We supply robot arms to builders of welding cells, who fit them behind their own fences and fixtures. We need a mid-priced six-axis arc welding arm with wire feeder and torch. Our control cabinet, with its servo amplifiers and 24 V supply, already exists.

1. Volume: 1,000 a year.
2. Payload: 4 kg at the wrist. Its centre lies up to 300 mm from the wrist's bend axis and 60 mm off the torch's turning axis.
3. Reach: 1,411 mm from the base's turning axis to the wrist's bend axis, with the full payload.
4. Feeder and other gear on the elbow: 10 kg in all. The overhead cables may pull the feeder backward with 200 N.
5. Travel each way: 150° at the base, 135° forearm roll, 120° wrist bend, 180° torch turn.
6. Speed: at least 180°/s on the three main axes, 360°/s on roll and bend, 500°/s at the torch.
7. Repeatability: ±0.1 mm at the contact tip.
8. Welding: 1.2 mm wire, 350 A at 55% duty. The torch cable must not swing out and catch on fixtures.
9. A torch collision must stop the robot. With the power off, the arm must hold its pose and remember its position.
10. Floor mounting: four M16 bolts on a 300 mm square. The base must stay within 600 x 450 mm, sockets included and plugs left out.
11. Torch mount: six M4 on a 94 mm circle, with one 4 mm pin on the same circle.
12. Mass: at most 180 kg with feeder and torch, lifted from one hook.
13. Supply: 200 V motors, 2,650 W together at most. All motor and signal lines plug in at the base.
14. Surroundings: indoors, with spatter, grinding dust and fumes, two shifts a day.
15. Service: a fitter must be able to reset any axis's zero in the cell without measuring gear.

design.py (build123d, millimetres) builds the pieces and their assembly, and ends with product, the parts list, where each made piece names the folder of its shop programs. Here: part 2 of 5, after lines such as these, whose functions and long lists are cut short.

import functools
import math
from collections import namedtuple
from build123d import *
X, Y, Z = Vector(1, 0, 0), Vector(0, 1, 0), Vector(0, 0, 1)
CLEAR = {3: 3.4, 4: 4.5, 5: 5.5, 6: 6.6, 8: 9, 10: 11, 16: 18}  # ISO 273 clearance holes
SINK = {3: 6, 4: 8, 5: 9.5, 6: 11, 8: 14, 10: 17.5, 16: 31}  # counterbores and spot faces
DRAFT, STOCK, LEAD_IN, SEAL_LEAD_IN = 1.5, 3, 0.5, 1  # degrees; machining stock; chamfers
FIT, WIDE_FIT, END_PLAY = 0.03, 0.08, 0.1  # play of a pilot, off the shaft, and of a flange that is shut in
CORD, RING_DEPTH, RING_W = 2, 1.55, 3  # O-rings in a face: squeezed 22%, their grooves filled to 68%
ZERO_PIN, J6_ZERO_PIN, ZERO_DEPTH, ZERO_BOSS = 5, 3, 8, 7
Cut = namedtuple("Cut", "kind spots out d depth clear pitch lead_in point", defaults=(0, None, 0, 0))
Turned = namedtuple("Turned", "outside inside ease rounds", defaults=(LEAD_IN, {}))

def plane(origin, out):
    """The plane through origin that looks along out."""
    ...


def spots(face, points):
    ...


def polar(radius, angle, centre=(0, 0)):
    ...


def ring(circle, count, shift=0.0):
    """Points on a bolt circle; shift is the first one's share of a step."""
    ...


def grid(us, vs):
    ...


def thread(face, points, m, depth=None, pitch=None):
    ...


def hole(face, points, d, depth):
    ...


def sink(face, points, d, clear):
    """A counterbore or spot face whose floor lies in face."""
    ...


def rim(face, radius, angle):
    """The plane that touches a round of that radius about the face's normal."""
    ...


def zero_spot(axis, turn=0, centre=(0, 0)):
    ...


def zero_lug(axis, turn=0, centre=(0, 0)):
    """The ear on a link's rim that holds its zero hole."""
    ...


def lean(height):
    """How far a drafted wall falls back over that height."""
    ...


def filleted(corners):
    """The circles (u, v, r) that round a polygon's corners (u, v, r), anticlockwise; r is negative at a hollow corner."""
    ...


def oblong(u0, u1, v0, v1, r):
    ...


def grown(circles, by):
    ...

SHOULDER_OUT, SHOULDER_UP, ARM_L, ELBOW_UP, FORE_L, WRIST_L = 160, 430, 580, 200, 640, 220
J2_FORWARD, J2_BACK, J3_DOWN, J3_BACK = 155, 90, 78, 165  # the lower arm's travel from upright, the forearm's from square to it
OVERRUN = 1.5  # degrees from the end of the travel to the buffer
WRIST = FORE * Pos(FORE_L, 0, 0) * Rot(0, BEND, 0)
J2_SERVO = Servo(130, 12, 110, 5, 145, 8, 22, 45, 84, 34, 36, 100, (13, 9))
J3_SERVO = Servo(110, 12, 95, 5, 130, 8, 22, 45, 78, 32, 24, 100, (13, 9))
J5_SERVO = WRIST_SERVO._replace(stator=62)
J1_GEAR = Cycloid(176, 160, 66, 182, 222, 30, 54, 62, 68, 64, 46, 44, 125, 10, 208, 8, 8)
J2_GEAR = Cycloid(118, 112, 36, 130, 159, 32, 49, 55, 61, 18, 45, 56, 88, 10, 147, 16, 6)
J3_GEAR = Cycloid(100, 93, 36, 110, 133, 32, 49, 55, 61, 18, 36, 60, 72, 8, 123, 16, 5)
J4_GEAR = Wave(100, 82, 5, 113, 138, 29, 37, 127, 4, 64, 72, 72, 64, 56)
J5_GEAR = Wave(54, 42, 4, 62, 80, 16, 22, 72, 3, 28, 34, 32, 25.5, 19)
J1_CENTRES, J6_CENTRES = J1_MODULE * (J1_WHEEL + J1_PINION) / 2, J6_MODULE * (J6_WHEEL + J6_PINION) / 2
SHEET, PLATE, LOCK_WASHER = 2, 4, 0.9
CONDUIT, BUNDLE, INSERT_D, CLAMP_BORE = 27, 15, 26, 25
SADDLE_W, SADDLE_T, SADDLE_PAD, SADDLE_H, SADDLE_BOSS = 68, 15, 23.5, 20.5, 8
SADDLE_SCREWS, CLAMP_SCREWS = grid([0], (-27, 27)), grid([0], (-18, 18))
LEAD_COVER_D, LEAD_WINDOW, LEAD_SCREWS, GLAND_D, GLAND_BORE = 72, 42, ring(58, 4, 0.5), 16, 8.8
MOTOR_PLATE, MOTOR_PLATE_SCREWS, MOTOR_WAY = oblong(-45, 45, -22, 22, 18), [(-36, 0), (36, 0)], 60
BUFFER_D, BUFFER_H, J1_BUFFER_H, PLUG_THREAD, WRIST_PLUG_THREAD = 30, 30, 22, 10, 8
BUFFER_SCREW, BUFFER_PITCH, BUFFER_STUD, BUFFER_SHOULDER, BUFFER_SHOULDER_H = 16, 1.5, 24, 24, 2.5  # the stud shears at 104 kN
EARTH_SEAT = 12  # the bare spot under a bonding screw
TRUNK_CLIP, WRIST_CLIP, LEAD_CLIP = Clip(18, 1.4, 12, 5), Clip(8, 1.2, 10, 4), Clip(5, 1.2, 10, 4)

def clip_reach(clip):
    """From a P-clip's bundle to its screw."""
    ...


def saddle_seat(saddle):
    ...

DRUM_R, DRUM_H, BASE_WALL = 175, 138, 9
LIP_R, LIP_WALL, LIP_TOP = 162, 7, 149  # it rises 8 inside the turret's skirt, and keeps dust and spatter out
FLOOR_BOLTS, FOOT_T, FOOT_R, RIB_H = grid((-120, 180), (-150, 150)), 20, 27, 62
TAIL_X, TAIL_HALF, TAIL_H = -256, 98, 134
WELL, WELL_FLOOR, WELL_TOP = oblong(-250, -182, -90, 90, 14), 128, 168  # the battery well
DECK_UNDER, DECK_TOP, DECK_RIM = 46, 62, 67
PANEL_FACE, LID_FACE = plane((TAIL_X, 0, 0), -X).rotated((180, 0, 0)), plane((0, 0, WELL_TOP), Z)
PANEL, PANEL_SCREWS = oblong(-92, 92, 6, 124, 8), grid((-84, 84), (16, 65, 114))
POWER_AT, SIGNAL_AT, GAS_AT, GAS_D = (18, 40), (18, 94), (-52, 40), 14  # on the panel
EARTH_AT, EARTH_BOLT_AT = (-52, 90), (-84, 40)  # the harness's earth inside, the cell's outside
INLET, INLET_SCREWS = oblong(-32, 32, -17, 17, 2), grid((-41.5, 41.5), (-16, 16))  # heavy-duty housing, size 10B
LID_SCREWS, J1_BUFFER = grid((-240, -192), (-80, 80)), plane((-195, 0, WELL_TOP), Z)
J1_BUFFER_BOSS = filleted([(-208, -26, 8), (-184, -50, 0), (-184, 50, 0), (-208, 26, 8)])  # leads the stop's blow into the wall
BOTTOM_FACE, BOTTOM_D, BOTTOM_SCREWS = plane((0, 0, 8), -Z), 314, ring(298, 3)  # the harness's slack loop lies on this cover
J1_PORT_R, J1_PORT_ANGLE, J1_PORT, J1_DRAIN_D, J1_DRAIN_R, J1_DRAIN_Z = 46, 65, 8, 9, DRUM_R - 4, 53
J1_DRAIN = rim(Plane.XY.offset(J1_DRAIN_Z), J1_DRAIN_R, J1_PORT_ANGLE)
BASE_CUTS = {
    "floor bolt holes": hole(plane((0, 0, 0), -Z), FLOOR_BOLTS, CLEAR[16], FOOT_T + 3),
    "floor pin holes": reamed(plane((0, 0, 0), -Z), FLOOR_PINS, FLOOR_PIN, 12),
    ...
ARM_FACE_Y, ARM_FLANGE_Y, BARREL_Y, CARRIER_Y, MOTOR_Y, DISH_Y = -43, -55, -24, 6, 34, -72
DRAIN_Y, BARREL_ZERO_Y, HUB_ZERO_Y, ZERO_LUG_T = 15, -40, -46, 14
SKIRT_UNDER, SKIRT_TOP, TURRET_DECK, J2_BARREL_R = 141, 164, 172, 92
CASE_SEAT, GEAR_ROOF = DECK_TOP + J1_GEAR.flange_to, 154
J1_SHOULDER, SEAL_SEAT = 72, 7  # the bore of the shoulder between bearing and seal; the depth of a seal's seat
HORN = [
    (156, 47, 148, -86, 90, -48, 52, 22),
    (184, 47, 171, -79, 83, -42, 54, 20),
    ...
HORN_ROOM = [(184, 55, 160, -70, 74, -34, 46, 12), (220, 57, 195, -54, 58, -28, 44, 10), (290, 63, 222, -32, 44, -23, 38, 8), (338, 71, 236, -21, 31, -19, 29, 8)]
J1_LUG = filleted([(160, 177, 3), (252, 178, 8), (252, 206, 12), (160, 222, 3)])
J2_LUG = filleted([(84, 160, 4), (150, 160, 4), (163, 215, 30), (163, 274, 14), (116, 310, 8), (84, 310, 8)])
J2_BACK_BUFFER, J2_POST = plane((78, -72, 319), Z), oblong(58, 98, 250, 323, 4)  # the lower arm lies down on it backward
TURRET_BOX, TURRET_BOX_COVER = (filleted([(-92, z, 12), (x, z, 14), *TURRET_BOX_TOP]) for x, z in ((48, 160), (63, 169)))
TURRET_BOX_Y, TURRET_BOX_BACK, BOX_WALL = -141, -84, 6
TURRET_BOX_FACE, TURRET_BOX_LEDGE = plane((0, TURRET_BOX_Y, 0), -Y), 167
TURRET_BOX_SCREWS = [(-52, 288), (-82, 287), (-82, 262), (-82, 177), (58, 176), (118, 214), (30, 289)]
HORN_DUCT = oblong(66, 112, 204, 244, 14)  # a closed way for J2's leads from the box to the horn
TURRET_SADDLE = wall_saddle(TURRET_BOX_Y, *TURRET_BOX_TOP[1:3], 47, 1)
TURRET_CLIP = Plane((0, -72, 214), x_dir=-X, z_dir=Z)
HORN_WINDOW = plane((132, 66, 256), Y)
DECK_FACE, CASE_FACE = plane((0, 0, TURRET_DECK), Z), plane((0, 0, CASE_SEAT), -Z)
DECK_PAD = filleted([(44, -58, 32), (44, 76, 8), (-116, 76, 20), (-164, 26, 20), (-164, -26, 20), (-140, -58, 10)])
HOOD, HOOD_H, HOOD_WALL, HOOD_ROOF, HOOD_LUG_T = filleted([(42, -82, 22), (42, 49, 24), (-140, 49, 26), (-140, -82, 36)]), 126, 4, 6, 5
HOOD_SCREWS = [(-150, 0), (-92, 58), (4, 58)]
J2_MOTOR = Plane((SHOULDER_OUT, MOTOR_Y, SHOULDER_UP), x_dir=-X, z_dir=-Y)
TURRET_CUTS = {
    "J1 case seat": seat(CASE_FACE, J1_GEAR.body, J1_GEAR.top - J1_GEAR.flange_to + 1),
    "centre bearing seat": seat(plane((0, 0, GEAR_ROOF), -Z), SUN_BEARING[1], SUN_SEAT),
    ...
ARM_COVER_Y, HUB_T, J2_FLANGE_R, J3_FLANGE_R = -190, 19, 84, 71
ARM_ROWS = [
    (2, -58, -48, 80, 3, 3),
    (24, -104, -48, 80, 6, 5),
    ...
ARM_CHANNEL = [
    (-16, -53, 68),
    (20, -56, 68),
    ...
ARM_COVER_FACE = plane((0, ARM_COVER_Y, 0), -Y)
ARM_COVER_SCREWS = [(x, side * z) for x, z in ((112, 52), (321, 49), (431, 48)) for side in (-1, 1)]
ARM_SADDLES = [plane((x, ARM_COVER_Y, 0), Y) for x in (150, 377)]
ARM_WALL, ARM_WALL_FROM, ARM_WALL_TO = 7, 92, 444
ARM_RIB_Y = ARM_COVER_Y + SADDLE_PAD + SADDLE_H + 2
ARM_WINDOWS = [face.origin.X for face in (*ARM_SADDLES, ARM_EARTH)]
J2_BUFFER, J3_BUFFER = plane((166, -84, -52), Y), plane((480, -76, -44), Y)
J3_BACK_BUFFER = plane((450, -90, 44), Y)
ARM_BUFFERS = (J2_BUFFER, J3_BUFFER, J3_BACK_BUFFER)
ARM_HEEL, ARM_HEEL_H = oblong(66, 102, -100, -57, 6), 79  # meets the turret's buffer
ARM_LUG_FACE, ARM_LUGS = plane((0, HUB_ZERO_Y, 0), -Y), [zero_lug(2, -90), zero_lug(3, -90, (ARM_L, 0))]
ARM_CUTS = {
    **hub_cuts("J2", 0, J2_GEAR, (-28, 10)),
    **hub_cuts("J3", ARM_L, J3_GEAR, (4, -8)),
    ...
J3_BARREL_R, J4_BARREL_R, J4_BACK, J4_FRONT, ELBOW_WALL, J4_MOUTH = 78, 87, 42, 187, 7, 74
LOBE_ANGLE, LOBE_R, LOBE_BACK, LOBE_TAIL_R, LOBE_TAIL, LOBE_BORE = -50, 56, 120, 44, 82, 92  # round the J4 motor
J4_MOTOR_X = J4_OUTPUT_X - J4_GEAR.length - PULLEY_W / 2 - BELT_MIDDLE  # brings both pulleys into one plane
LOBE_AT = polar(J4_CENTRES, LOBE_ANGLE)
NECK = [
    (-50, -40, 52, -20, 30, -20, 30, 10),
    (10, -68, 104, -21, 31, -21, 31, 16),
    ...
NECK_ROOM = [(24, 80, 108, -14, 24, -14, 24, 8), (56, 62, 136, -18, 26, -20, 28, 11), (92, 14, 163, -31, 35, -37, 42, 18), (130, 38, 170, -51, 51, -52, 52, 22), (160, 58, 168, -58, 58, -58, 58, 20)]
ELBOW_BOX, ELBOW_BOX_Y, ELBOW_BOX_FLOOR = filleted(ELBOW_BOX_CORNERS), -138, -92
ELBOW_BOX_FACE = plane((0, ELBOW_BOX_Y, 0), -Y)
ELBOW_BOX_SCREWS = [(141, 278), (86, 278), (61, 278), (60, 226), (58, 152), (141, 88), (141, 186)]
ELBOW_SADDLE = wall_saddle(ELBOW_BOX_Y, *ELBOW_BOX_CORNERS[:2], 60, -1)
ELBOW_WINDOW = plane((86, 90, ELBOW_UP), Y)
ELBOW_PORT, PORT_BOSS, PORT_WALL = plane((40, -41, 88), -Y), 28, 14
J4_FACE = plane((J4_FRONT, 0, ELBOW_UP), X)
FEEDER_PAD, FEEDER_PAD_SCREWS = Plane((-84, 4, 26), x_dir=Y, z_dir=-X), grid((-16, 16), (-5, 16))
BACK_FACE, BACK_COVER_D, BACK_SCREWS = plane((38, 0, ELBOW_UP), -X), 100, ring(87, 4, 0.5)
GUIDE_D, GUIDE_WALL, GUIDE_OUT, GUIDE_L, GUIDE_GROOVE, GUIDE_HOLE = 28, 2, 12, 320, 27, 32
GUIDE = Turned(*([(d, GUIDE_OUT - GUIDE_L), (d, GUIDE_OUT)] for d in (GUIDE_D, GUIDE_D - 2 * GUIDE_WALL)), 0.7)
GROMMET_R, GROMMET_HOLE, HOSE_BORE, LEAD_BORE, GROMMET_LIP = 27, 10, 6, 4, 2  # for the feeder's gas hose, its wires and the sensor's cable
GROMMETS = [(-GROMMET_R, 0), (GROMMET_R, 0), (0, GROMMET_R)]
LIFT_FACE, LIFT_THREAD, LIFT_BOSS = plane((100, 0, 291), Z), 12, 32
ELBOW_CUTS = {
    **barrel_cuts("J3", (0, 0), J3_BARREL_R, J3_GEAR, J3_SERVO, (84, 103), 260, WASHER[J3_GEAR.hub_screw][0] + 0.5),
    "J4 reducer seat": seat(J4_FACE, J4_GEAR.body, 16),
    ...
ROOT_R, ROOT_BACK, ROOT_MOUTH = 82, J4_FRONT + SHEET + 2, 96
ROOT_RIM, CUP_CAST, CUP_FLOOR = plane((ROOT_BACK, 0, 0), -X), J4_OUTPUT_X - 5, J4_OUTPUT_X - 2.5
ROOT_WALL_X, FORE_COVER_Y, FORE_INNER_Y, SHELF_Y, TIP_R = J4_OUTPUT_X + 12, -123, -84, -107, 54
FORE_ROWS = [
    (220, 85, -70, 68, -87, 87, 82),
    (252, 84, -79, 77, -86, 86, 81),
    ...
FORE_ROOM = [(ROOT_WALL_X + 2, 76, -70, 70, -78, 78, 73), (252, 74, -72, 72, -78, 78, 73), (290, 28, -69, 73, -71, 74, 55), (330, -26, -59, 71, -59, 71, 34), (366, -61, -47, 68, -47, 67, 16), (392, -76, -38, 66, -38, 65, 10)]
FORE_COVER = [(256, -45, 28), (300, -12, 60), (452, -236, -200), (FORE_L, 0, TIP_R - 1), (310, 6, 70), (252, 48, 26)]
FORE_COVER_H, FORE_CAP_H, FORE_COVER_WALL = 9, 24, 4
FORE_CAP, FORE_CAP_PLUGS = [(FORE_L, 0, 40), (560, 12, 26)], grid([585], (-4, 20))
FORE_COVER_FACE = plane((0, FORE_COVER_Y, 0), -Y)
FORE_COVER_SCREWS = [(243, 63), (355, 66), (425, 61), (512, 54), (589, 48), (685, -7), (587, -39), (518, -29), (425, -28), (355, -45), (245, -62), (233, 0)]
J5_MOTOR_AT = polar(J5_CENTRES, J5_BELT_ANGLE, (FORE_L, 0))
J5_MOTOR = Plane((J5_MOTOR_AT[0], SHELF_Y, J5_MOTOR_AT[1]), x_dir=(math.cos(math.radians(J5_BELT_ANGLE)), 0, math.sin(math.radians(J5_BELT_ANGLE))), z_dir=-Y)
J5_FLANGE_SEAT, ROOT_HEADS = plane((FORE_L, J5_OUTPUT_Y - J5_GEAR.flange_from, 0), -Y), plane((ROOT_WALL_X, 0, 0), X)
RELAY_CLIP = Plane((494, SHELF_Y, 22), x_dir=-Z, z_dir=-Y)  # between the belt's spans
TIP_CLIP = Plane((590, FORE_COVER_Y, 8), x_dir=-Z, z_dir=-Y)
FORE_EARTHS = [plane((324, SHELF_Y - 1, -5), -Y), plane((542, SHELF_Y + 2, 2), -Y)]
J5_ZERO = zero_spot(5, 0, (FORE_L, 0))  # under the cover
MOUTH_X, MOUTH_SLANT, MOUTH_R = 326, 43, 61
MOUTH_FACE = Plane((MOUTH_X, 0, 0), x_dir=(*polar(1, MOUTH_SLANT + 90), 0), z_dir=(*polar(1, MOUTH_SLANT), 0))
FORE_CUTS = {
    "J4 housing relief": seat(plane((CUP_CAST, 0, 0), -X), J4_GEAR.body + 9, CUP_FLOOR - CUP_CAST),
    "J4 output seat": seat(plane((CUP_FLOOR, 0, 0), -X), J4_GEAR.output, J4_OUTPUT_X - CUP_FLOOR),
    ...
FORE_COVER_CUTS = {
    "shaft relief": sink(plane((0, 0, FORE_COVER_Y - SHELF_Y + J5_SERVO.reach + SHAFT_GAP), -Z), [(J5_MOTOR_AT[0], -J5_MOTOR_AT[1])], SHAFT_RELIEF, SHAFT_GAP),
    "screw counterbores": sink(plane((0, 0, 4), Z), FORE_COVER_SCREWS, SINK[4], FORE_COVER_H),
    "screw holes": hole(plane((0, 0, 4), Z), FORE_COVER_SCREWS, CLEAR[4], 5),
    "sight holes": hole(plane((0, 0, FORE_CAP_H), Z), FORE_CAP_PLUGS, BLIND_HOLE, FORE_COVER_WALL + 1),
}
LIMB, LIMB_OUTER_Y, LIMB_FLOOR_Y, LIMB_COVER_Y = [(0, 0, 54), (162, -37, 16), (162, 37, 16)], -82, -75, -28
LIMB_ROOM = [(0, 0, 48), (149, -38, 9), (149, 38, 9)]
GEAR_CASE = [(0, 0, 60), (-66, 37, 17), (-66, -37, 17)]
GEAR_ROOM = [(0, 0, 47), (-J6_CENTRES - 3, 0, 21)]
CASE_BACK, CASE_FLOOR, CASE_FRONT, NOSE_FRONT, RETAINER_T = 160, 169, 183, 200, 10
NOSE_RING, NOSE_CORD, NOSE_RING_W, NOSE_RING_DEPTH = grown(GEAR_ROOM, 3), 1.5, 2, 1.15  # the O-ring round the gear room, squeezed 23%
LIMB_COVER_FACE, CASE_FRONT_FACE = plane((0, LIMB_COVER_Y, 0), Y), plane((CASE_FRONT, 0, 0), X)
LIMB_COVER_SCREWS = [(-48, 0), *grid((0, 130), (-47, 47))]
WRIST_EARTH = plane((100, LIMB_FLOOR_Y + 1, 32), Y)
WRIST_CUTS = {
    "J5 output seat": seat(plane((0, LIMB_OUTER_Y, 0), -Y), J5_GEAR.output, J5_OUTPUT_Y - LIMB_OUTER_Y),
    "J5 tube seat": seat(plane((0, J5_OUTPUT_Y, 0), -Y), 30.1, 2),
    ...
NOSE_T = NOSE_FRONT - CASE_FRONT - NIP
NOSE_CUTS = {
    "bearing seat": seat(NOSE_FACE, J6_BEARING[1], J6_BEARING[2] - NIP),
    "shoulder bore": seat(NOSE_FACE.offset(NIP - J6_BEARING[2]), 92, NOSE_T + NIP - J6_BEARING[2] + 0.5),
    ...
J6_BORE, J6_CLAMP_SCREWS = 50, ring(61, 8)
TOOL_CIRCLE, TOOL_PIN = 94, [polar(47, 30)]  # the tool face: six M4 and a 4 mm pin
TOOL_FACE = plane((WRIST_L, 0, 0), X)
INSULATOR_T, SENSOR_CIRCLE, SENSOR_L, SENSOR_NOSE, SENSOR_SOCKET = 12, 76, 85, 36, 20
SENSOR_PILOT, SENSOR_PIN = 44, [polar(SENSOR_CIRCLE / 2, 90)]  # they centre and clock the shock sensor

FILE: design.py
INSULATOR = Turned([(J6_BORE - 0.05, -3), (J6_BORE - 0.05, 0), (108, 0), (108, 8), (103, INSULATOR_T)], [(SENSOR_PILOT, -3), (SENSOR_PILOT, INSULATOR_T)])
INSULATOR_CUTS = {
    "screw counterbores": sink(plane((0, 0, 4), Z), ring(TOOL_CIRCLE, 6), SINK[4], INSULATOR_T - 4),
    "screw holes": hole(plane((0, 0, 4), Z), ring(TOOL_CIRCLE, 6), CLEAR[4], 5),
    "pin hole": Cut("reamed", spots(Plane.XY, TOOL_PIN), -Z, 4, 5.5),
    "sensor pin hole": Cut("reamed", spots(plane((0, 0, INSULATOR_T), Z), SENSOR_PIN), Z, 4, 6),
    "sensor threads": thread(plane((0, 0, INSULATOR_T), Z), ring(SENSOR_CIRCLE, 4, 0.5), 4, INSULATOR_T + 2),
    "zero pin way": hole(Plane.XY, [zero_spot(6)], CLEAR[J6_ZERO_PIN], INSULATOR_T + 1)._replace(out=-Z),
}
SENSOR_FACE = TOOL_FACE.offset(INSULATOR_T)
SPIGOT_FACE = SENSOR_FACE.offset(SENSOR_L)
NECK_D, NECK_WALL, NECK_START, NECK_LEAD, NECK_R, NECK_ANGLE, NECK_TAIL = 16, 2.5, 4, 18, 120, 45, 52
SPIGOT_COLLAR, NECK_PIN = 6, [(12.6, 0)]  # a 3 mm dowel in the collar clocks the neck in the sensor
NECK_SLOT = (3.4, 3.02)  # the dowel's slot in the sensor lies along the radius, so that the spigot alone centres the neck
SPIGOT = Turned([(SENSOR_SOCKET - FIT, -20), (SENSOR_SOCKET - FIT, 0), (32, 0), (32, SPIGOT_COLLAR), (20, SPIGOT_COLLAR), (20, 14)], [(7, -20), (7, NECK_START), (NECK_D + 0.1, NECK_START), (NECK_D + 0.1, 14)])
SPIGOT_CUTS = {"pin hole": Cut("reamed", spots(Plane.XY, NECK_PIN), -Z, 3, SPIGOT_COLLAR + 1)}
GAS_CORD, GAS_GROOVE_D, GAS_GROOVE_W, GAS_GROOVE_Z = 1.5, 17.6, 2, -8  # the spigot's O-ring, squeezed 20%
SLEEVE_D = 18
# The collar insulates the steel nut from the live spigot, and reaches over the neck's sleeve
NECK_COLLAR = Turned([(34, SPIGOT_COLLAR), (34, SPIGOT_COLLAR + 2), (24, SPIGOT_COLLAR + 2), (24, 18)], [(20.2, SPIGOT_COLLAR), (20.2, 14.5), (SLEEVE_D + 0.4, 14.5), (SLEEVE_D + 0.4, 18)], 0.3)
NECK_NUT, NUT_FLATS, NUT_FLATS_FROM = Turned([(46, -10), (46, 6), (40, 12)], [(34.5, -10), (34.5, SPIGOT_COLLAR + 2), (24.5, SPIGOT_COLLAR + 2), (24.5, 12)]), 41, 0
NUT_THREAD = Cut("tap", [Vector(0, 0, -10)], -Z, SENSOR_NOSE, 11.5, 0, 1.5)
NECK_FACE = Plane(SPIGOT_FACE.offset(NECK_START).origin, x_dir=-Z, z_dir=X)
NECK_END = Pos(NECK_R, 0, NECK_LEAD) * Rot(0, NECK_ANGLE, 0) * Pos(-NECK_R, 0, NECK_TAIL)
TORCH_HEAD = WRIST * NECK_FACE.location * NECK_END
TIP_SEAT, TIP_L, NOZZLE_END = 40, 34, 76
GAS_WAY, GAS_WAY_L = 6, 27  # drilled, round the liner
# The tip holder screws into the neck's end, by two flats on its collar
TIP_HOLDER, HOLDER_FLATS = Turned([(12, -10), (12, 0), (NECK_D, 0), (NECK_D, 6), (12, 6), (12, 22), (10.5, 22), (10.5, TIP_SEAT)], [(GAS_WAY, -10), (GAS_WAY, GAS_WAY_L), (5, GAS_WAY_L + 0.3), (5, TIP_SEAT)]), 14
GAS_HOLES = {f"gas hole {k + 1}": hole(rim(Plane.XY.offset(GAS_WAY_L - 2), 5.3, 90 * k), [(0, 0)], 1.8, 4) for k in range(4)}
TIP_THREAD = thread(plane((0, 0, TIP_SEAT), Z), [(0, 0)], 6, 10)  # M6 contact tip
# The nozzle's insulator reaches back over the neck's sleeve; its brass shell, which takes the nozzle, is dead.
NOZZLE_BUSH = Turned([(20.6, -9), (20.6, 8), (15, 8), (15, 23)], [(SLEEVE_D + 0.2, -9), (SLEEVE_D + 0.2, 0.5), (NECK_D + 0.3, 0.5), (NECK_D + 0.3, 6), (12.6, 6), (12.6, 9), (12, 9), (12, 23)], 0.1)
BUSH_SHELL = Turned([(22, -6), (22, 12), (18, 12), (18, 22)], [(20.6, -6), (20.6, 8), (15, 8), (15, 22)], 0.2)
HOLDER_STUD, BUSH_THREAD, NECK_TAP = (12, 1, -10, -2), (12, 1, 22, 8), 14  # diameter, pitch, from, to; the thread's depth in the neck
HOLDER_RELIEF = 10.4  # DIN 76
NOZZLE = Turned([(21, 12), (21, 58), (17, NOZZLE_END)], [(18.4, 12), (18.4, 14.2), (17, 14.9), (17, 58), (13.5, 58.6), (13.5, NOZZLE_END)], 0.3)
NOZZLE_THREAD = thread(plane((0, 0, 12), -Z), [(0, 0)], 18, 12, 1)
BRACKET_W, BRACKET_T, BRACKET_DROP, BRACKET_L, BRACKET_R = 76, 6, 64, 82, 6
BRACKET_TOP, FEEDER_SCREWS = 62, grid((31, 68), (-26, 26))
BRACKET = Plane((FEEDER_PAD.origin.X, FEEDER_PAD.origin.Y, BRACKET_TOP), x_dir=-X, z_dir=Z)
FEEDER = filleted([(-160, 66, 4), (-92, 66, 4), (-34, 128, 12), (-34, 222, 10), (-166, 218, 10)])  # its case, with the rolls shut in
FEEDER_RIGHT, FEEDER_LEFT, FEEDER_FRONT, FEEDER_THREAD = -40, 46, -34, 18


# ---- Shapes that the pieces are built from
def tangents(circles):
    """The straight runs (start, end) of a band drawn anticlockwise round circles (u, v, r)."""
    runs = []
    for (u0, v0, r0), (u1, v1, r1) in zip(circles, circles[1:] + circles[:1]):
        out = math.degrees(math.atan2(v1 - v0, u1 - u0) - math.acos((r0 - r1) / math.hypot(u1 - u0, v1 - v0)))
        runs.append((polar(r0, out, (u0, v0)), polar(r1, out, (u1, v1))))
    return runs


def outline(circles):
    """The face inside that band."""
    runs, edges = tangents(circles), []
    for (start, end), (onward, _) in zip(runs, runs[1:] + runs[:1]):
        edges.append(Edge.make_line(start, end))
        if math.dist(end, onward) > 1e-6:
            edges.append(Edge.make_tangent_arc(end, Vector(end) - Vector(start), onward))
    return Face(Wire(edges))


def pad(face, circles, height, taper=0.0, edge=0.0):
    """An outline, or a single circle, raised from face, with draft and a rounded far edge."""
    with BuildPart() as raised:
        with BuildSketch(face):
            if len(circles) == 1:
                with Locations(circles[0][:2]):
                    Circle(circles[0][2])
            else:
                add(outline(circles))
        extrude(amount=height, taper=taper)
        if edge:
            fillet(raised.faces().sort_by(Axis(face.origin, face.z_dir))[-1].edges(), edge)
    return raised.part


def posts(face, points, radius, height, taper=0.0):
    return [pad(face, [(*p, radius)], height, taper) for p in points]


def spun(corners, face=Plane.XY):
    """A section of corners (radius, height, fillet) revolved about the face's normal."""
    with BuildPart() as body:
        with BuildSketch(Plane.XZ):
            add(outline(filleted(corners)))
        revolve(axis=Axis.Z)
    return face.location * body.part


def flow(rows, section, step=30):
    """A smooth solid through rows of sizes, lofted at even steps on curves that never overshoot them."""
    rates = [[(v - u) / (b[0] - a[0]) for u, v in zip(a, b)] for a, b in zip(rows, rows[1:])]
    slopes = [rates[0], *([2 * p * q / (p + q) if p * q > 0 else 0 for p, q in zip(a, b)] for a, b in zip(rates, rates[1:])), rates[-1]]
    count, wires = round((rows[-1][0] - rows[0][0]) / step), []
    for i in range(count + 1):
        at = rows[0][0] + (rows[-1][0] - rows[0][0]) * i / count
        k = max(j for j in range(len(rows) - 1) if rows[j][0] <= at)
        h = rows[k + 1][0] - rows[k][0]
        t = (at - rows[k][0]) / h
        weights = ((1 + 2 * t) * (1 - t) ** 2, t * t * (3 - 2 * t), t * (1 - t) ** 2 * h, t * t * (t - 1) * h)
        sizes = [sum(w * v for w, v in zip(weights, values)) for values in zip(rows[k], rows[k + 1], slopes[k], slopes[k + 1])]
        wires.append(section(*sizes).outer_wire())
    return Solid.make_loft(wires)


def upright_section(z, back, front, right_back, left_back, right_front, left_front, r):
    corners = [(back + lean(right_back), right_back, r), (front - lean(right_front), right_front, r), (front, 0, 0), (front - lean(left_front), left_front, r), (back + lean(left_back), left_back, r), (back, 0, 0)]
    return Pos(0, 0, z) * outline(filleted(corners))


def arm_section(x, outer, inner, half, r_outer, r_inner):
    corners = [(outer, -half, r_outer), (inner - lean(half), -half, r_inner), (inner, 0, 0), (inner - lean(half), half, r_inner), (outer, half, r_outer)]
    return plane((x, 0, 0), X).location * outline(filleted(corners))


def channel_section(x, floor, half):
    return plane((x, 0, 0), X).location * outline(oblong(ARM_COVER_Y - 20, floor, -half, half, 10))


def fore_section(x, inner, bottom, top, inner_bottom, inner_top, r, outer=FORE_COVER_Y - STOCK):
    corners = [(outer, bottom, 4), (inner - lean(inner_bottom), inner_bottom, r), (inner, 0, 0), (inner - lean(inner_top), inner_top, r), (outer, top, 4)]
    return plane((x, 0, 0), X).location * outline(filleted(corners))


def drilled_depth(cut):
    """How deep the drill goes at its full diameter."""
    return cut.depth + {"thread": 3 * (cut.pitch or 0), "reamed": 1}.get(cut.kind, 0)


def drilled_d(cut):
    return round(cut.d - {"thread": cut.pitch, "reamed": 0.2}.get(cut.kind, 0) + 0.001, 1)


def machine(cuts):
    """Takes seats, grooves, counterbores, holes and threads out of the piece that is being built."""
    tools = {}
    for cut in cuts.values():
        inner, r = ((cut.d - RING_W) / 2, (cut.d + RING_W) / 2) if cut.kind == "groove" else (0, cut.d / 2)
        core = drilled_d(cut) / 2
        side = [(r + cut.lead_in, 0), (r, -cut.lead_in)] if cut.kind == "seat" else [(r, cut.clear)]
        side += [(r, -cut.depth)] + ([(core, -cut.depth), (core, -drilled_depth(cut))] if cut.kind in ("thread", "reamed") else [])
        section = Face(Wire.make_polygon([(u, 0, v) for u, v in [(inner, side[0][1]), *side, (inner, side[-1][1] - cut.point)]]))
        tools.setdefault(cut.kind, []).extend(Plane(spot, z_dir=cut.out).location * Solid.revolve(section, 360, Axis.Z) for spot in cut.spots)
    for alike in tools.values():
        add(alike, mode=Mode.SUBTRACT)


def eased(piece):
    """A turned piece's outside and bore as (radius, z), with its square outer corners chamfered. The middle of an arc has its centre too."""
    sizes = piece.outside + piece.inside[::-1]
    loop, corners = [Vector(d / 2, z) for d, z in sizes], []
    for size, before, here, after in zip(sizes, loop[-1:] + loop[:-1], loop, loop[1:] + loop[:1]):
        a, b, r = (before - here).normalized(), (after - here).normalized(), piece.rounds.get(size, 0)
        back = r / math.tan(math.radians(a.get_angle(b) / 2)) if r else piece.ease * (b.cross(a).Z > 0.999)
        corners.append([(p.X, p.Y) for p in ([here + a * back, here + b * back] if back else [here])])
        if r:
            middle, centre = (here + (a + b).normalized() * (math.hypot(r, back) - short) for short in (r, 0))
            corners[-1].insert(1, (middle.X, middle.Y, centre.X, centre.Y))
    outside, inside = (sum(part, []) for part in (corners[: len(piece.outside)], corners[len(piece.outside) :]))
    return outside, inside[::-1]


def turned(piece):
    outside, inside = eased(piece)
    loop = outside + inside[::-1]
    with BuildPart() as body:
        with BuildSketch(Plane.XZ):
            with BuildLine():
                for before, here, after in zip(loop[-1:] + loop[:-1], loop, loop[1:] + loop[:1]):
                    if len(here) > 2:
                        ThreePointArc(before, here[:2], after)
                    elif len(after) == 2:
                        Line(here, after)
            make_face()
        revolve(axis=Axis.Z)
    return body.part


def rod(d, start, end, bore=0.0, mode=Mode.ADD):
    """A cylinder or tube along z, added to or taken from the piece that is being built."""
    solid = Solid.make_cylinder(d / 2, end - start, Plane.XY.offset(start))
    add(solid - Solid.make_cylinder(bore / 2, end - start, Plane.XY.offset(start)) if bore else solid, mode=mode)


def block(x0, x1, y0, y1, z0, z1):
    return Solid.make_box(x1 - x0, y1 - y0, z1 - z0, Plane((x0, y0, z0)))


def toothed_span(blank):
    """From where to where a gear blank has its largest diameter."""
    largest = max(d for d, _ in blank.outside)
    return [z for d, z in blank.outside if d == largest]


def tooth_gaps(module, teeth, blank, backlash):
    """The involute gaps of a spur gear, 20 degrees, with a tooth on +x."""
    pitch = module * teeth / 2
    base, root, tip = pitch * math.cos(math.radians(20)), pitch - 1.25 * module, pitch + 1.05 * module
    start, end = toothed_span(blank)

    def flank(r, side):
        roll = [math.tan(a) - a for a in (math.acos(min(base / r, 1)), math.radians(20))]
        return polar(r, 180 / teeth + side * math.degrees((math.pi * module / 4 + backlash * module / 2) / pitch + roll[0] - roll[1]))

    low = max(base, root)
    with BuildPart() as gaps:
        with BuildSketch(mode=Mode.PRIVATE) as gap:
            with BuildLine():
                for side in (-1, 1):
                    ThreePointArc(flank(low, side), flank((low + tip) / 2, side), flank(tip, side))
                    if low > root:
                        Line(flank(root, side), flank(low, side))
                Line(flank(root, -1), flank(root, 1))
                Polyline(flank(tip, -1), polar(tip + module, 180 / teeth), flank(tip, 1))
            make_face()
        with BuildSketch(Plane.XY.offset(start)):
            with PolarLocations(0, teeth):
                add(gap.sketch)
        extrude(amount=end - start)
    return gaps.part


# ---- Castings: each has an outer body, the rooms that its cores leave, and its machining
def across(y, way=-1):
    """The plane at y with u along x and v along z, or along -z if way is 1; what is raised from it grows toward way."""
    return plane((0, y, 0), Y * way)


def parted(circles, right, left, edge=0.0):
    """An outline in x and z, drafted both ways from y = 0."""
    flipped = [(u, -v, r) for u, v, r in circles[::-1]]
    return [pad(across(0), circles, -right, DRAFT, edge), pad(across(0, 1), flipped, left, DRAFT, edge)]


def barrel_room(centre, gear, servo):
    """The cored way through a joint's barrel, with stock on its seats."""
    steps = [(0, -MOTOR_Y - 20), (servo.pilot / 2 - STOCK, -MOTOR_Y - 20), (servo.pilot / 2 - STOCK, -MOTOR_Y + STOCK), (22, -MOTOR_Y + STOCK), (22, STOCK - CARRIER_Y), (gear.pilot / 2 - STOCK, STOCK - CARRIER_Y)]
    steps += [(gear.pilot / 2 - STOCK, 0), (gear.body / 2 + 3, 0), (gear.body / 2 + 4, 16 - BARREL_Y), (0, 16 - BARREL_Y)]
    return spun([(*p, 0) for p in steps], plane((centre[0], 0, centre[1]), -Y))


@functools.cache
def base_body():
    floor = plane((0, 0, -STOCK), Z)
    with BuildPart() as body:
        add(pad(floor, [(0, 0, DRUM_R + 2)], DRUM_H + STOCK, DRAFT, 2))
        add(spun([(0, DRUM_H - 1, 0), (LIP_R + 4, DRUM_H - 1, 0), (LIP_R + 4, DRUM_H, 0), (LIP_R, DRUM_H, 2), (LIP_R - lean(LIP_TOP - DRUM_H), LIP_TOP, 1.5), (0, LIP_TOP, 0)]))
        add(pad(floor, oblong(TAIL_X - 5, -100, -TAIL_HALF - 3, TAIL_HALF + 3, 10), TAIL_H + STOCK, DRAFT, 5))
        add(pad(plane((0, 0, TAIL_H - 8), Z), grown(WELL, 1), WELL_TOP + STOCK - TAIL_H + 8, DRAFT))
        for x, y in FLOOR_BOLTS:
            reach, foot = math.hypot(x, y), Plane((0, 0, -STOCK), x_dir=(x, y, 0), z_dir=Z)
            add(pad(foot, filleted([(140, -56, 5), (reach + FOOT_R, -38, 22), (reach + FOOT_R, 38, 22), (140, 56, 5)]), FOOT_T + 2 + STOCK, 3, 3))
            for side in (-1, 1) if x > 0 else ():  # the long front feet have two ribs each
                rib = pad(foot, [(160, side * 44, 8), (reach + 8, side * 31, 7)], RIB_H + 12, 2)
                slope = Plane(foot.from_local_coords((DRUM_R, 0, RIB_H + STOCK)), z_dir=foot.x_dir * (RIB_H - FOOT_T) + Z * (reach + 12 - DRUM_R))
                add(rib.split(slope, Keep.BOTTOM))
    return body.part


@functools.cache
def base_rooms():
    inner = DRUM_R - BASE_WALL
    with BuildPart() as rooms:
        add(spun([(0, -20, 0), (inner - 6, -20, 0), (inner - 6, DECK_UNDER, 8), (36, DECK_UNDER, 8), (28, DECK_TOP + STOCK, 0), (0, DECK_TOP + STOCK, 0)]))
        add([pad(BOTTOM_FACE.offset(2 - DECK_UNDER), [(u, v, 8), (1.1 * u, 1.1 * v, 12)], DECK_UNDER) for u, v in BOTTOM_SCREWS], mode=Mode.SUBTRACT)
        seat_r = J1_GEAR.pilot / 2
        trough = [(0, DECK_TOP + STOCK, 0), (seat_r - STOCK, DECK_TOP + STOCK, 0), (seat_r - STOCK, DECK_RIM + STOCK, 0), (seat_r + 9, DECK_RIM + STOCK, 0), (seat_r + 11, DECK_TOP - 4, 4), (inner, DECK_TOP - 4, 8)]
        add(spun([*trough, (inner - 1.5, DRUM_H - 15, 3), (LIP_R - LIP_WALL, DRUM_H - 5, 3), (LIP_R - LIP_WALL, LIP_TOP + 20, 0), (0, LIP_TOP + 20, 0)]))
        add(pad(J1_DRAIN.offset(J1_PORT_R - J1_DRAIN_R - 6), [(0, 0, 10)], J1_DRAIN_R - J1_PORT_R + 6), mode=Mode.SUBTRACT)  # a bead over the drain's drilling
        add(posts(Plane.XY.offset(LIP_TOP - 22), [zero_spot(1)], ZERO_BOSS, 22), mode=Mode.SUBTRACT)
        add(pad(plane((TAIL_X - 25, 0, 0), X), oblong(-74, 74, 12, 118, 10), 42))  # behind the panel
        add(pad(plane((TAIL_X + 16, 0, 0), X), oblong(-88, 88, 8, 121, 10), 114, 0, 8))  # through to the drum
        with BuildPart():  # the battery well
            add(pad(plane((0, 0, WELL_TOP + 20), -Z), grown(WELL, -5), WELL_TOP + 18 - WELL_FLOOR, 0, 2))
            add(posts(plane((0, 0, WELL_FLOOR), Z), LID_SCREWS, 8, 70) + [pad(plane((0, 0, WELL_FLOOR), Z), J1_BUFFER_BOSS, 70)], mode=Mode.SUBTRACT)
        add(pad(plane((0, 0, 110), Z), oblong(-236, -200, 46, 70, 8), 25))  # the way up to the board
    return rooms.part


def make_base():
    with BuildPart() as base:
        add(base_body())
        add(base_rooms(), mode=Mode.SUBTRACT)
        for face in (plane((0, 0, 0), -Z), PANEL_FACE, LID_FACE):
            split(bisect_by=face, keep=Keep.BOTTOM)
        rod(J1_GEAR.pilot + 30, DECK_RIM, DECK_RIM + 2 * STOCK, mode=Mode.SUBTRACT)
        machine(BASE_CUTS)
    return base.part


def saddle_bosses(saddle, depth):
    return posts(saddle_seat(saddle).offset(-depth), SADDLE_SCREWS, SADDLE_BOSS, depth + 2)


def barrel_zero_boss(axis, centre):
    return pad(across(0), [(*zero_spot(axis, 0, centre), ZERO_BOSS + lean(BARREL_ZERO_Y))], -BARREL_ZERO_Y, DRAFT)


def box_room(circles, face, floor, screws):
    """The inside of a junction box, with a boss at each screw of its cover."""
    depth = floor - face.origin.Y
    with BuildPart() as room:
        add(pad(across(floor), grown(circles, -BOX_WALL), depth + 20))
        fillet(room.faces().sort_by(Axis.Y)[-1].edges(), 3)
        add(posts(across(floor + 1), screws, 7, depth + 22), mode=Mode.SUBTRACT)
    return room.part


def conduit_notch(saddle, way):
    """The conduit's way out through a box's wall."""
    face = Plane(saddle.origin, x_dir=Y, z_dir=saddle.x_dir * way)
    return pad(face, [(-4, 0, CONDUIT / 2 + 3), (SADDLE_PAD, 0, CONDUIT / 2 + 3)], 34)


@functools.cache
def turret_body():
    with BuildPart() as body:
        hub = J1_GEAR.flange / 2 + 5
        add(spun([(0, CASE_SEAT - STOCK, 0), (hub, CASE_SEAT - STOCK, 0), (hub + 1, 153, 6), (DRUM_R - 10, 153, 5), (DRUM_R - 9, SKIRT_UNDER, 0), (DRUM_R + 1, SKIRT_UNDER, 2), (DRUM_R + 1, SKIRT_TOP - 2, 9), (50, TURRET_DECK - 1, 0), (0, TURRET_DECK - 1, 0)]))
        add(flow(HORN, upright_section))
        add(parted([(SHOULDER_OUT, SHOULDER_UP, J2_BARREL_R)], BARREL_Y, MOTOR_Y + STOCK, 7))
        add(parted(J1_LUG, -17, 17, 2))
        add(pad(across(0), grown(J2_LUG, 6), 76, 5, 3))
        add(pad(across(0), J2_POST, 89, DRAFT, 2))
        add(pad(across(TURRET_BOX_BACK), grown(TURRET_BOX, 1.5), TURRET_BOX_BACK - TURRET_BOX_Y + STOCK, DRAFT))
        add(pad(plane((0, 0, 156), Z), DECK_PAD, TURRET_DECK + STOCK - 156))
        add(pad(plane((0, 0, 156), Z), oblong(-30, 14, -88, -62, 5), TURRET_CLIP.origin.Z - 156))
        add(pad(HORN_WINDOW.offset(-40), [(0, 0, LEAD_COVER_D / 2 + 4)], 40 + STOCK, 5))
        add(posts(plane((0, 0, 156), Z), [zero_spot(1)], ZERO_BOSS, TURRET_DECK - 1 - 156))
        add(barrel_zero_boss(2, (SHOULDER_OUT, SHOULDER_UP)))
        add(pad(across(0), grown(HORN_DUCT, BOX_WALL + lean(TURRET_BOX_BACK)), 2 - TURRET_BOX_BACK, DRAFT))
    return body.part


@functools.cache
def turret_rooms():
    with BuildPart() as gear_room:
        add(spun([(0, 90, 0), (J1_GEAR.body / 2 - STOCK, 90, 0), (J1_GEAR.body / 2 - STOCK, GEAR_ROOF, 14), (J1_SHOULDER / 2 - STOCK, GEAR_ROOF, 0), (J1_SHOULDER / 2 - STOCK, 190, 0), (0, 190, 0)]))
        add(pad(plane((0, 0, 127), Z), [(-J1_CENTRES, 0, 23)], 63))
    with BuildPart() as cable_room:
        add(box_room(TURRET_BOX_COVER, TURRET_BOX_FACE, TURRET_BOX_BACK - BOX_WALL, TURRET_BOX_SCREWS))
        add(conduit_notch(TURRET_SADDLE, 1))
        add(pad(across(TURRET_BOX_BACK + 4), oblong(-64, 26, TURRET_CLIP.origin.Z + 0.5, 262, 10), 16))  # to the hood
        add(pad(across(0), HORN_DUCT, 100))
        add(flow(HORN_ROOM, upright_section))
        add(pad(HORN_WINDOW.offset(-45), [(0, 0, LEAD_WINDOW / 2)], 65))
        add(saddle_bosses(TURRET_SADDLE, 10), mode=Mode.SUBTRACT)
    return [gear_room.part, cable_room.part, barrel_room((SHOULDER_OUT, SHOULDER_UP), J2_GEAR, J2_SERVO)]


def make_turret():
    with BuildPart() as turret:
        add(turret_body())
        add(turret_rooms(), mode=Mode.SUBTRACT)
        split(bisect_by=CASE_FACE, keep=Keep.BOTTOM)
        add(pad(DECK_FACE, grown(DECK_PAD, 1), 2 * STOCK), mode=Mode.SUBTRACT)
        add(block(-110, 160, TURRET_BOX_Y - 40, TURRET_BOX_Y, TURRET_BOX_LEDGE, 320), mode=Mode.SUBTRACT)
        add(pad(HORN_WINDOW, [(0, 0, LEAD_COVER_D / 2 + 3)], 2 * STOCK), mode=Mode.SUBTRACT)
        add(pad(plane(J2_MOTOR.origin, Y), [(0, 0, J2_BARREL_R + 1)], 20), mode=Mode.SUBTRACT)
        machine(TURRET_CUTS)
    return turret.part


@functools.cache
def hood_body():
    with BuildPart() as body:
        add(pad(plane((0, 0, -2), Z), HOOD, HOOD_H + 2, DRAFT, 14))
        for x, y in HOOD_SCREWS:
            inward = (x + 14, y) if y == 0 else (x, y - 14)
            add(pad(plane((0, 0, -2), Z), [(x, y, 8), (*inward, 11)], HOOD_LUG_T + 4, 3, 1))
    return body.part


@functools.cache
def hood_rooms():
    with BuildPart() as room:
        add(pad(plane((0, 0, -12), Z), grown(HOOD, lean(10) - HOOD_WALL), HOOD_H + 12 - HOOD_ROOF, DRAFT, 10))
        add(pad(across(-70), oblong(-66, 22, -12, 92, 10), 24))  # the harness leaves for the turret's box
    return room.part

HOOD_CUTS = {"screw spot faces": sink(plane((0, 0, HOOD_LUG_T), Z), HOOD_SCREWS, 11, 3), "screw holes": hole(plane((0, 0, 0), -Z), [(x, -y) for x, y in HOOD_SCREWS], CLEAR[5], HOOD_LUG_T + 3)}


def make_motor_hood():
    with BuildPart() as hood:
        add(hood_body())
        add(hood_rooms(), mode=Mode.SUBTRACT)
        split(bisect_by=Plane.XY)
        machine(HOOD_CUTS)
    return hood.part


def arm_hubs():
    hubs = []
    for x, radius, gear in ((0, J2_FLANGE_R, J2_GEAR), (ARM_L, J3_FLANGE_R, J3_GEAR)):
        dome, crown = gear.case_circle / 2 - 7, ARM_FACE_Y - DISH_Y
        hubs.append(spun([(0, -STOCK, 0), (radius, -STOCK, 0), (radius, HUB_T, 3), (dome, HUB_T, 0), (dome - 14, crown, 16), (0, crown, 0)], plane((x, ARM_FACE_Y, 0), -Y)))
    return hubs


def buffer_bosses():
    return [spun([(0, -41, 0), (12, -41, 4), (BUFFER_D / 2 + 4, -20, 20), (BUFFER_D / 2 + 2, 2, 0), (0, 4, 0)], buffer) for buffer in ARM_BUFFERS]


@functools.cache
def arm_body():
    with BuildPart() as body:
        add(flow(ARM_ROWS, arm_section))
        add(arm_hubs())
        add(buffer_bosses())
        add(pad(Plane.XY, ARM_HEEL, ARM_HEEL_H, DRAFT))
        add([pad(ARM_LUG_FACE, lug, ZERO_LUG_T) for lug in ARM_LUGS])
    return body.part


@functools.cache
def arm_rooms():
    with BuildPart() as channel:
        add(flow(ARM_CHANNEL, channel_section))
        bosses = [pad(across(-90), [(x, z, 7), (x, z + math.copysign(20, z), 12)], 130) for x, z in ARM_COVER_SCREWS]
        ribs = [block(x - 6, x + 6, ARM_RIB_Y, -90, -80, 80) for x in ARM_WINDOWS]
        add(arm_hubs() + bosses + ribs, mode=Mode.SUBTRACT)
        add(buffer_bosses() + [boss for saddle in ARM_SADDLES for boss in saddle_bosses(saddle, 15)], mode=Mode.SUBTRACT)
        with BuildPart(mode=Mode.SUBTRACT):
            add(block(ARM_WALL_FROM, ARM_WALL_TO, ARM_COVER_Y - STOCK - 2, ARM_COVER_Y + ARM_WALL, -80, 80))
            add([pad(ARM_COVER_FACE.offset(-10), oblong(x - 15, x + 15, -39, 39, 12), 20) for x in ARM_WINDOWS], mode=Mode.SUBTRACT)
    grease = [spun([(0, -20, 0), (gear.body / 2 - STOCK, -20, 0), (gear.body / 2 - STOCK, 7, 0), (gear.core / 2 - 4, 19, 6), (0, 19, 0)], plane((x, ARM_FACE_Y, 0), -Y)) for x, gear in ((0, J2_GEAR), (ARM_L, J3_GEAR))]
    return [channel.part, *grease]


def make_lower_arm():
    with BuildPart() as arm:
        add(arm_body())
        add(arm_rooms(), mode=Mode.SUBTRACT)
        for face in (ARM_COVER_FACE, across(ARM_FACE_Y, 1)):
            split(bisect_by=face, keep=Keep.BOTTOM)
        machine(ARM_CUTS)
    return arm.part


def stop_lug(buffer, fold, length):
    """A rib on the elbow's side, whose end meets a buffer of the lower arm just beyond that fold."""
    way, (u, y, v) = math.copysign(1, fold), buffer.origin - X * ARM_L
    radius, angle, height = math.hypot(u, v), math.degrees(math.atan2(v, u)) + 90 + fold + way * OVERRUN, -y - 14
    along, up = polar(1, angle)
    shape = oblong(radius - 11, radius + 11, *sorted((way * BUFFER_D / 2, way * (BUFFER_D / 2 + length))), 4)
    return pad(Plane((0, 0, 0), x_dir=(along, 0, up), z_dir=-Y), grown(shape, lean(height)), height, DRAFT, 3)


@functools.cache
def elbow_body():
    front, axis = J4_FRONT + STOCK, plane((0, 0, ELBOW_UP), X)
    with BuildPart() as body:
        add(flow(NECK, upright_section))
        add(parted([(0, 0, J3_BARREL_R)], BARREL_Y, MOTOR_Y + STOCK, 5))
        add(spun([(0, J4_BACK - 6, 0), (J4_BARREL_R, J4_BACK + 4, 12), (J4_BARREL_R, front - 5, 0), (0, front - 5, 0)], axis))
        add(pad(plane((front, 0, ELBOW_UP), -X), [(0, 0, J4_BARREL_R + 2), (LOBE_AT[0], -LOBE_AT[1], LOBE_R + 1)], front - LOBE_BACK, 0, 10))
        add(pad(plane((LOBE_BACK + 5, 0, ELBOW_UP), -X), [(LOBE_AT[0], -LOBE_AT[1], LOBE_TAIL_R)], LOBE_BACK + 5 - LOBE_TAIL, 4, 6))
        add(pad(across(0), grown(ELBOW_BOX, lean(ELBOW_BOX_Y)), STOCK - ELBOW_BOX_Y, DRAFT))
        add(pad(ELBOW_WINDOW.offset(-25), [(0, 0, LEAD_COVER_D / 2 + 2)], 25 + STOCK, 3))
        add(pad(ELBOW_PORT.offset(-PORT_WALL), [(0, 0, PORT_BOSS / 2)], PORT_WALL + 2, DRAFT))
        add(parted(oblong(FEEDER_PAD.origin.X - STOCK, -50, 2, 52, 4), -22, 30))
        add(pad(BACK_FACE.offset(-10), [(0, 0, BACK_COVER_D / 2)], 10 + STOCK))
        add([stop_lug(J3_BUFFER, J3_DOWN, 100), stop_lug(J3_BACK_BUFFER, -J3_BACK, 52)])
        add(barrel_zero_boss(3, (0, 0)))
        add(pad(J4_FACE.offset(-ZERO_LUG_T), zero_lug(4), ZERO_LUG_T + STOCK))
        add(pad(LIFT_FACE.offset(-8), [(0, 0, LIFT_BOSS / 2)], 8 + STOCK))
    return body.part


@functools.cache
def elbow_rooms():
    axis, inner = plane((0, 0, ELBOW_UP), X), J4_BARREL_R - ELBOW_WALL
    with BuildPart() as room:
        add(spun([(0, 20, 0), (J4_MOUTH / 2, 20, 0), (J4_MOUTH / 2, J4_BACK + 8, 0), (inner, J4_BACK + 11, 6), (inner, J4_FRONT - 15, 4), (J4_GEAR.body / 2 - STOCK, J4_FRONT - 15, 0), (J4_GEAR.body / 2 - STOCK, J4_FRONT + 20, 0), (0, J4_FRONT + 20, 0)], axis))
        add(flow(NECK_ROOM, upright_section))
        add(pad(axis.offset(J4_MOTOR_X + STOCK), [(0, 0, 60), (*LOBE_AT, 39)], 34))  # the belt's way
        add(pad(axis.offset(J4_MOTOR_X + 2), [(*LOBE_AT, LOBE_BORE / 2 - 2)], 73))
        add(pad(axis.offset(LOBE_TAIL - 16), [(*LOBE_AT, MOTOR_WAY / 2)], 75))
        add(box_room(ELBOW_BOX, ELBOW_BOX_FACE, ELBOW_BOX_FLOOR, ELBOW_BOX_SCREWS))
        add(conduit_notch(ELBOW_SADDLE, -1))
        add(pad(across(-20), filleted([(68, 164, 10), (132, 119, 8), (132, 246, 10), (68, 246, 10)]), 80))  # from the box to the barrel
        add(pad(across(-10), oblong(60, 142, 220, 281, 8), 65))  # under the box's upper corner
        add(pad(ELBOW_WINDOW.offset(-30), [(0, 0, LEAD_WINDOW / 2)], 50))
        add(pad(ELBOW_PORT.offset(-PORT_WALL), [(0, 0, PORT_BOSS / 2 - 1)], PORT_WALL + 2), mode=Mode.SUBTRACT)
        add(saddle_bosses(ELBOW_SADDLE, 8), mode=Mode.SUBTRACT)
        add(pad(plane(LIFT_FACE.origin, -Z), [(0, 0, LIFT_THREAD)], 36, 0, 4), mode=Mode.SUBTRACT)
    return [room.part, barrel_room((0, 0), J3_GEAR, J3_SERVO)]


def make_elbow_housing():
    with BuildPart() as elbow:
        add(elbow_body())
        add(elbow_rooms(), mode=Mode.SUBTRACT)
        for face in (J4_FACE, ELBOW_BOX_FACE, FEEDER_PAD):
            split(bisect_by=face, keep=Keep.BOTTOM)
        add(pad(ELBOW_WINDOW, [(0, 0, LEAD_COVER_D / 2 + 2)], 40), mode=Mode.SUBTRACT)
        add(pad(across(MOTOR_Y, 1), [(0, 0, J3_BARREL_R + 1)], 16), mode=Mode.SUBTRACT)
        machine(ELBOW_CUTS)
    return elbow.part


def mouth_collar(radius):
    return pad(ROOT_HEADS, [(0, 0, radius)], 160)


@functools.cache
def fore_body():
    with BuildPart() as body:
        add(flow(FORE_ROWS, fore_section, 22))
        add(pad(plane((ROOT_BACK - 2, 0, 0), X), [(0, 0, ROOT_R)], 37))
        add(pad(plane((ROOT_BACK - 2, 0, 0), X), zero_lug(4), ZERO_LUG_T + 2))
        add(mouth_collar(MOUTH_R).split(MOUTH_FACE.offset(2), Keep.BOTTOM))
        add(pad(across(FORE_COVER_Y - STOCK, 1), [(FORE_L, 0, TIP_R)], FORE_INNER_Y - FORE_COVER_Y + STOCK, 0, 4))
    return body.part


@functools.cache
def fore_rooms():
    with BuildPart() as tub:
        add(pad(across(SHELF_Y), grown(FORE_COVER, -5), 36))
        with BuildPart():  # the beam is hollow to its inner wall
            add(pad(across(-93), grown(FORE_COVER, -8), 20))
            add(block(356, 588, -130, -80, -80, 90), mode=Mode.INTERSECT)
        add(posts(across(-90), FORE_COVER_SCREWS, 6.5, 60) + posts(across(-90), [J5_ZERO], ZERO_BOSS + 0.5, 60), mode=Mode.SUBTRACT)
        for foot, height in ((TIP_CLIP.offset(-35), 35 + STOCK), (RELAY_CLIP.offset(-16), 16)):
            add(pad(foot, [(0, 0, 5), (clip_reach(LEAD_CLIP), 0, 6)], height), mode=Mode.SUBTRACT)
        add(pad(J5_MOTOR.offset(-1), MOTOR_PLATE, 3), mode=Mode.SUBTRACT)  # stock under the motor plate
        add([pad(face.offset(-14), [(0, 0, EARTH_SEAT / 2)], 16) for face in FORE_EARTHS], mode=Mode.SUBTRACT)
    with BuildPart() as root:
        add(flow(FORE_ROOM, functools.partial(fore_section, outer=SHELF_Y + 9), 22))
        add(mouth_collar(ROOT_R).split(MOUTH_FACE.offset(-6), Keep.TOP), mode=Mode.SUBTRACT)
    with BuildPart() as room:
        cup = J4_GEAR.flange / 2 + 4
        add(spun([(0, ROOT_BACK - 16, 0), (cup, ROOT_BACK - 16, 0), (cup, CUP_CAST, 6), (28, CUP_CAST, 0), (28, ROOT_WALL_X + 8, 0), (ROOT_MOUTH / 2, ROOT_WALL_X + 8, 0), (ROOT_MOUTH / 2, 400, 0), (0, 400, 0)], plane((0, 0, 0), X)))
        add(root.part)
        add(tub.part)
        add(mouth_collar(MOUTH_R + 2).split(MOUTH_FACE, Keep.TOP))
        add(pad(across(-85, 1), [(J5_MOTOR_AT[0], -J5_MOTOR_AT[1], J5_SERVO.cap / 2 + 2)], 80, 0, 3))  # round the J5 encoder
        add(posts(across(-85), [J5_MOTOR_AT], MOTOR_WAY / 2, 30) + posts(across(-85), [(280, -30)], 28, 30))
        add(spun([(0, 70, 0), (J5_GEAR.body / 2 - STOCK, 70, 0), (J5_GEAR.body / 2 - STOCK, 98, 0), (J5_GEAR.flange / 2 - 2, 98, 0), (J5_GEAR.flange / 2 - 2, 120, 0), (0, 120, 0)], plane((FORE_L, 0, 0), -Y)))
    return room.part


def make_forearm():
    with BuildPart() as forearm:
        add(fore_body())
        add(fore_rooms(), mode=Mode.SUBTRACT)
        for face in (FORE_COVER_FACE, ROOT_RIM):
            split(bisect_by=face, keep=Keep.BOTTOM)
        add(pad(J5_MOTOR, grown(MOTOR_PLATE, 2), 20), mode=Mode.SUBTRACT)
        machine(FORE_CUTS)
    return forearm.part


@functools.cache
def fore_cover_body():
    with BuildPart() as body:
        add(pad(plane((0, 0, -2), Z), FORE_COVER, FORE_COVER_H + 2, 3, 6))
        add(pad(plane((0, 0, FORE_COVER_H - 1), Z), FORE_CAP, FORE_CAP_H - FORE_COVER_H + 1, 25, 10))
    return body.part


@functools.cache
def fore_cover_rooms():
    with BuildPart() as room:
        add(pad(plane((0, 0, -12), Z), grown(FORE_COVER, -5), 12 + FORE_COVER_H - FORE_COVER_WALL, 0, 2))
        add(pad(plane((0, 0, 4), Z), grown(FORE_CAP, -3), FORE_CAP_H - FORE_COVER_WALL - 4, 25, 6))
        add(posts(plane((0, 0, -2), Z), [*FORE_COVER_SCREWS, J5_ZERO], 7, 20), mode=Mode.SUBTRACT)
    return room.part


def make_forearm_cover():
    with BuildPart() as cover:
        add(fore_cover_body())
        add(fore_cover_rooms(), mode=Mode.SUBTRACT)
        split(bisect_by=Plane.XY)
        machine(FORE_COVER_CUTS)
    return cover.part


@functools.cache
def wrist_body():
    with BuildPart() as body:
        add(pad(across(LIMB_COVER_Y + 2), LIMB, LIMB_COVER_Y + 2 - LIMB_OUTER_Y, DRAFT, 11))
        add(pad(plane((CASE_FRONT + 2, 0, 0), -X), GEAR_CASE, CASE_FRONT + 2 - CASE_BACK, 0, 5))
    return body.part


@functools.cache
def wrist_rooms():
    with BuildPart() as limb:
        add(pad(across(LIMB_COVER_Y + 16), LIMB_ROOM, LIMB_COVER_Y + 16 - LIMB_FLOOR_Y, 0, 4))
        add(posts(across(LIMB_COVER_Y + 3), LIMB_COVER_SCREWS, 5.5, 60), mode=Mode.SUBTRACT)
        add(pad(WRIST_EARTH.offset(-2), [(0, 0, EARTH_SEAT / 2)], 4), mode=Mode.SUBTRACT)
        add(posts(across(LIMB_OUTER_Y + ZERO_DEPTH + 5), [zero_spot(5)], ZERO_BOSS - 1, ZERO_DEPTH), mode=Mode.SUBTRACT)
    with BuildPart() as gears:
        add(pad(plane((CASE_FLOOR, 0, 0), X), GEAR_ROOM, 34))
        add(pad(plane((CASE_BACK - 16, 0, 0), X), [(0, 0, 24)], 30))
    return [limb.part, gears.part]


def make_wrist_housing():
    with BuildPart() as wrist:
        add(wrist_body())
        add(wrist_rooms(), mode=Mode.SUBTRACT)
        split(bisect_by=CASE_FRONT_FACE, keep=Keep.BOTTOM)
        add(block(-60, CASE_BACK - 0.5, LIMB_COVER_Y, 0, -60, 60), mode=Mode.SUBTRACT)
        machine(WRIST_CUTS)
    return wrist.part


# ---- Milled pieces
def make_wrist_nose():
    with BuildPart() as nose:
        with BuildSketch():
            add(outline(GEAR_CASE))
        extrude(amount=NOSE_T)
        chamfer(nose.edges().group_by(Axis.Z)[-1], LEAD_IN)
        with BuildSketch():
            add(outline(grown(NOSE_RING, NOSE_RING_W / 2)))
            add(outline(grown(NOSE_RING, -NOSE_RING_W / 2)), mode=Mode.SUBTRACT)
        extrude(amount=NOSE_RING_DEPTH, mode=Mode.SUBTRACT)
        machine(NOSE_CUTS)
    return nose.part


SADDLE_HEADS, PAD_HEADS = plane((0, 0, SADDLE_H - 12), -Z), plane((0, 0, -12), -Z)
SADDLE_CUTS = {
    "screw counterbores": sink(SADDLE_HEADS, SADDLE_SCREWS, SINK[5], SADDLE_HEADS.origin.Z),
    "screw holes": hole(SADDLE_HEADS, SADDLE_SCREWS, CLEAR[5], 12.5),
    "clamp threads": thread(plane((0, 0, 0), -Z), CLAMP_SCREWS, 4),
}
SADDLE_PAD_CUTS = {
    "screw counterbores": sink(PAD_HEADS, CLAMP_SCREWS, SINK[4], SADDLE_PAD + PAD_HEADS.origin.Z),
    "screw holes": hole(PAD_HEADS, CLAMP_SCREWS, CLEAR[4], 12.5),
    "cover threads": thread(plane((0, 0, -SADDLE_PAD), -Z), SADDLE_SCREWS, 5, 10),
}


def clamp_half(height, cuts):
    """The harness runs along x, and the halves part at z = 0."""
    with BuildPart() as half:
        with BuildSketch():
            Rectangle(SADDLE_T, SADDLE_W)
        extrude(amount=height)
        with BuildSketch(Plane.YZ):
            Circle(CLAMP_BORE / 2)
        extrude(amount=SADDLE_T, both=True, mode=Mode.SUBTRACT)
        machine(cuts)
    return half.part


def make_conduit_saddle():
    return clamp_half(SADDLE_H, SADDLE_CUTS)


def make_saddle_pad():
    return clamp_half(-SADDLE_PAD, SADDLE_PAD_CUTS)


# ---- Sheet pieces
def blank(shape, thickness, holes, slots=()):
    """A flat piece: an outline or a diameter, holes as (points, diameter), and slots for M4 along x."""
    with BuildPart() as sheet:
        with BuildSketch():
            add(outline(shape)) if isinstance(shape, list) else Circle(shape / 2)
            for points, d in holes:
                with Locations(*points):
                    Circle(d / 2, mode=Mode.SUBTRACT)
            for point in slots:
                with Locations(point):
                    SlotCenterToCenter(3, CLEAR[4], mode=Mode.SUBTRACT)
        extrude(amount=thickness)
    return sheet.part


def saddle_holes(*saddles):
    return [(p.X, p.Z) for saddle in saddles for p in spots(saddle, SADDLE_SCREWS)]


INLET_HOLES = [(u + du, v + dv) for u, v in (POWER_AT, SIGNAL_AT) for du, dv in INLET_SCREWS]
PANEL_CUTS = {"socket threads": thread(plane((0, 0, PLATE), Z), INLET_HOLES, 4, PLATE + 2), "earth thread": thread(plane((0, 0, PLATE), Z), [EARTH_AT], 4, PLATE + 2)}


def make_connector_panel():
    with BuildPart() as panel:
        add(blank(PANEL, PLATE, [(PANEL_SCREWS, CLEAR[5]), ([EARTH_BOLT_AT], CLEAR[6]), ([GAS_AT], GAS_D + 0.4)]))
        add([pad(plane((u, v, 0), Z), grown(INLET, 0.5), PLATE) for u, v in (POWER_AT, SIGNAL_AT)], mode=Mode.SUBTRACT)
        machine(PANEL_CUTS)
    return panel.part


def make_battery_lid():
    """It slides out from under the J1 buffer."""
    x, half = J1_BUFFER.origin.X, BUFFER_SHOULDER / 2 + 0.4
    with BuildPart() as lid:
        add(blank(WELL, SHEET, [(LID_SCREWS, CLEAR[5])]))
        add(pad(Plane.XY, [(x, 0, half), (x + BUFFER_D, 0, half)], SHEET), mode=Mode.SUBTRACT)
    return lid.part


def make_bottom_cover():
    return blank(BOTTOM_D, SHEET, [(BOTTOM_SCREWS, CLEAR[5])])


def make_back_cover():
    return blank(BACK_COVER_D, PLATE, [(BACK_SCREWS, CLEAR[4]), ([(0, 0)], GUIDE_HOLE), (GROMMETS, GROMMET_HOLE)])


def make_torch_guide():
    with BuildPart() as guide:
        add(turned(GUIDE))
        rod(GUIDE_D + 1, -GROMMET_LIP, PLATE + GROMMET_LIP, GUIDE_GROOVE, Mode.SUBTRACT)
    return guide.part
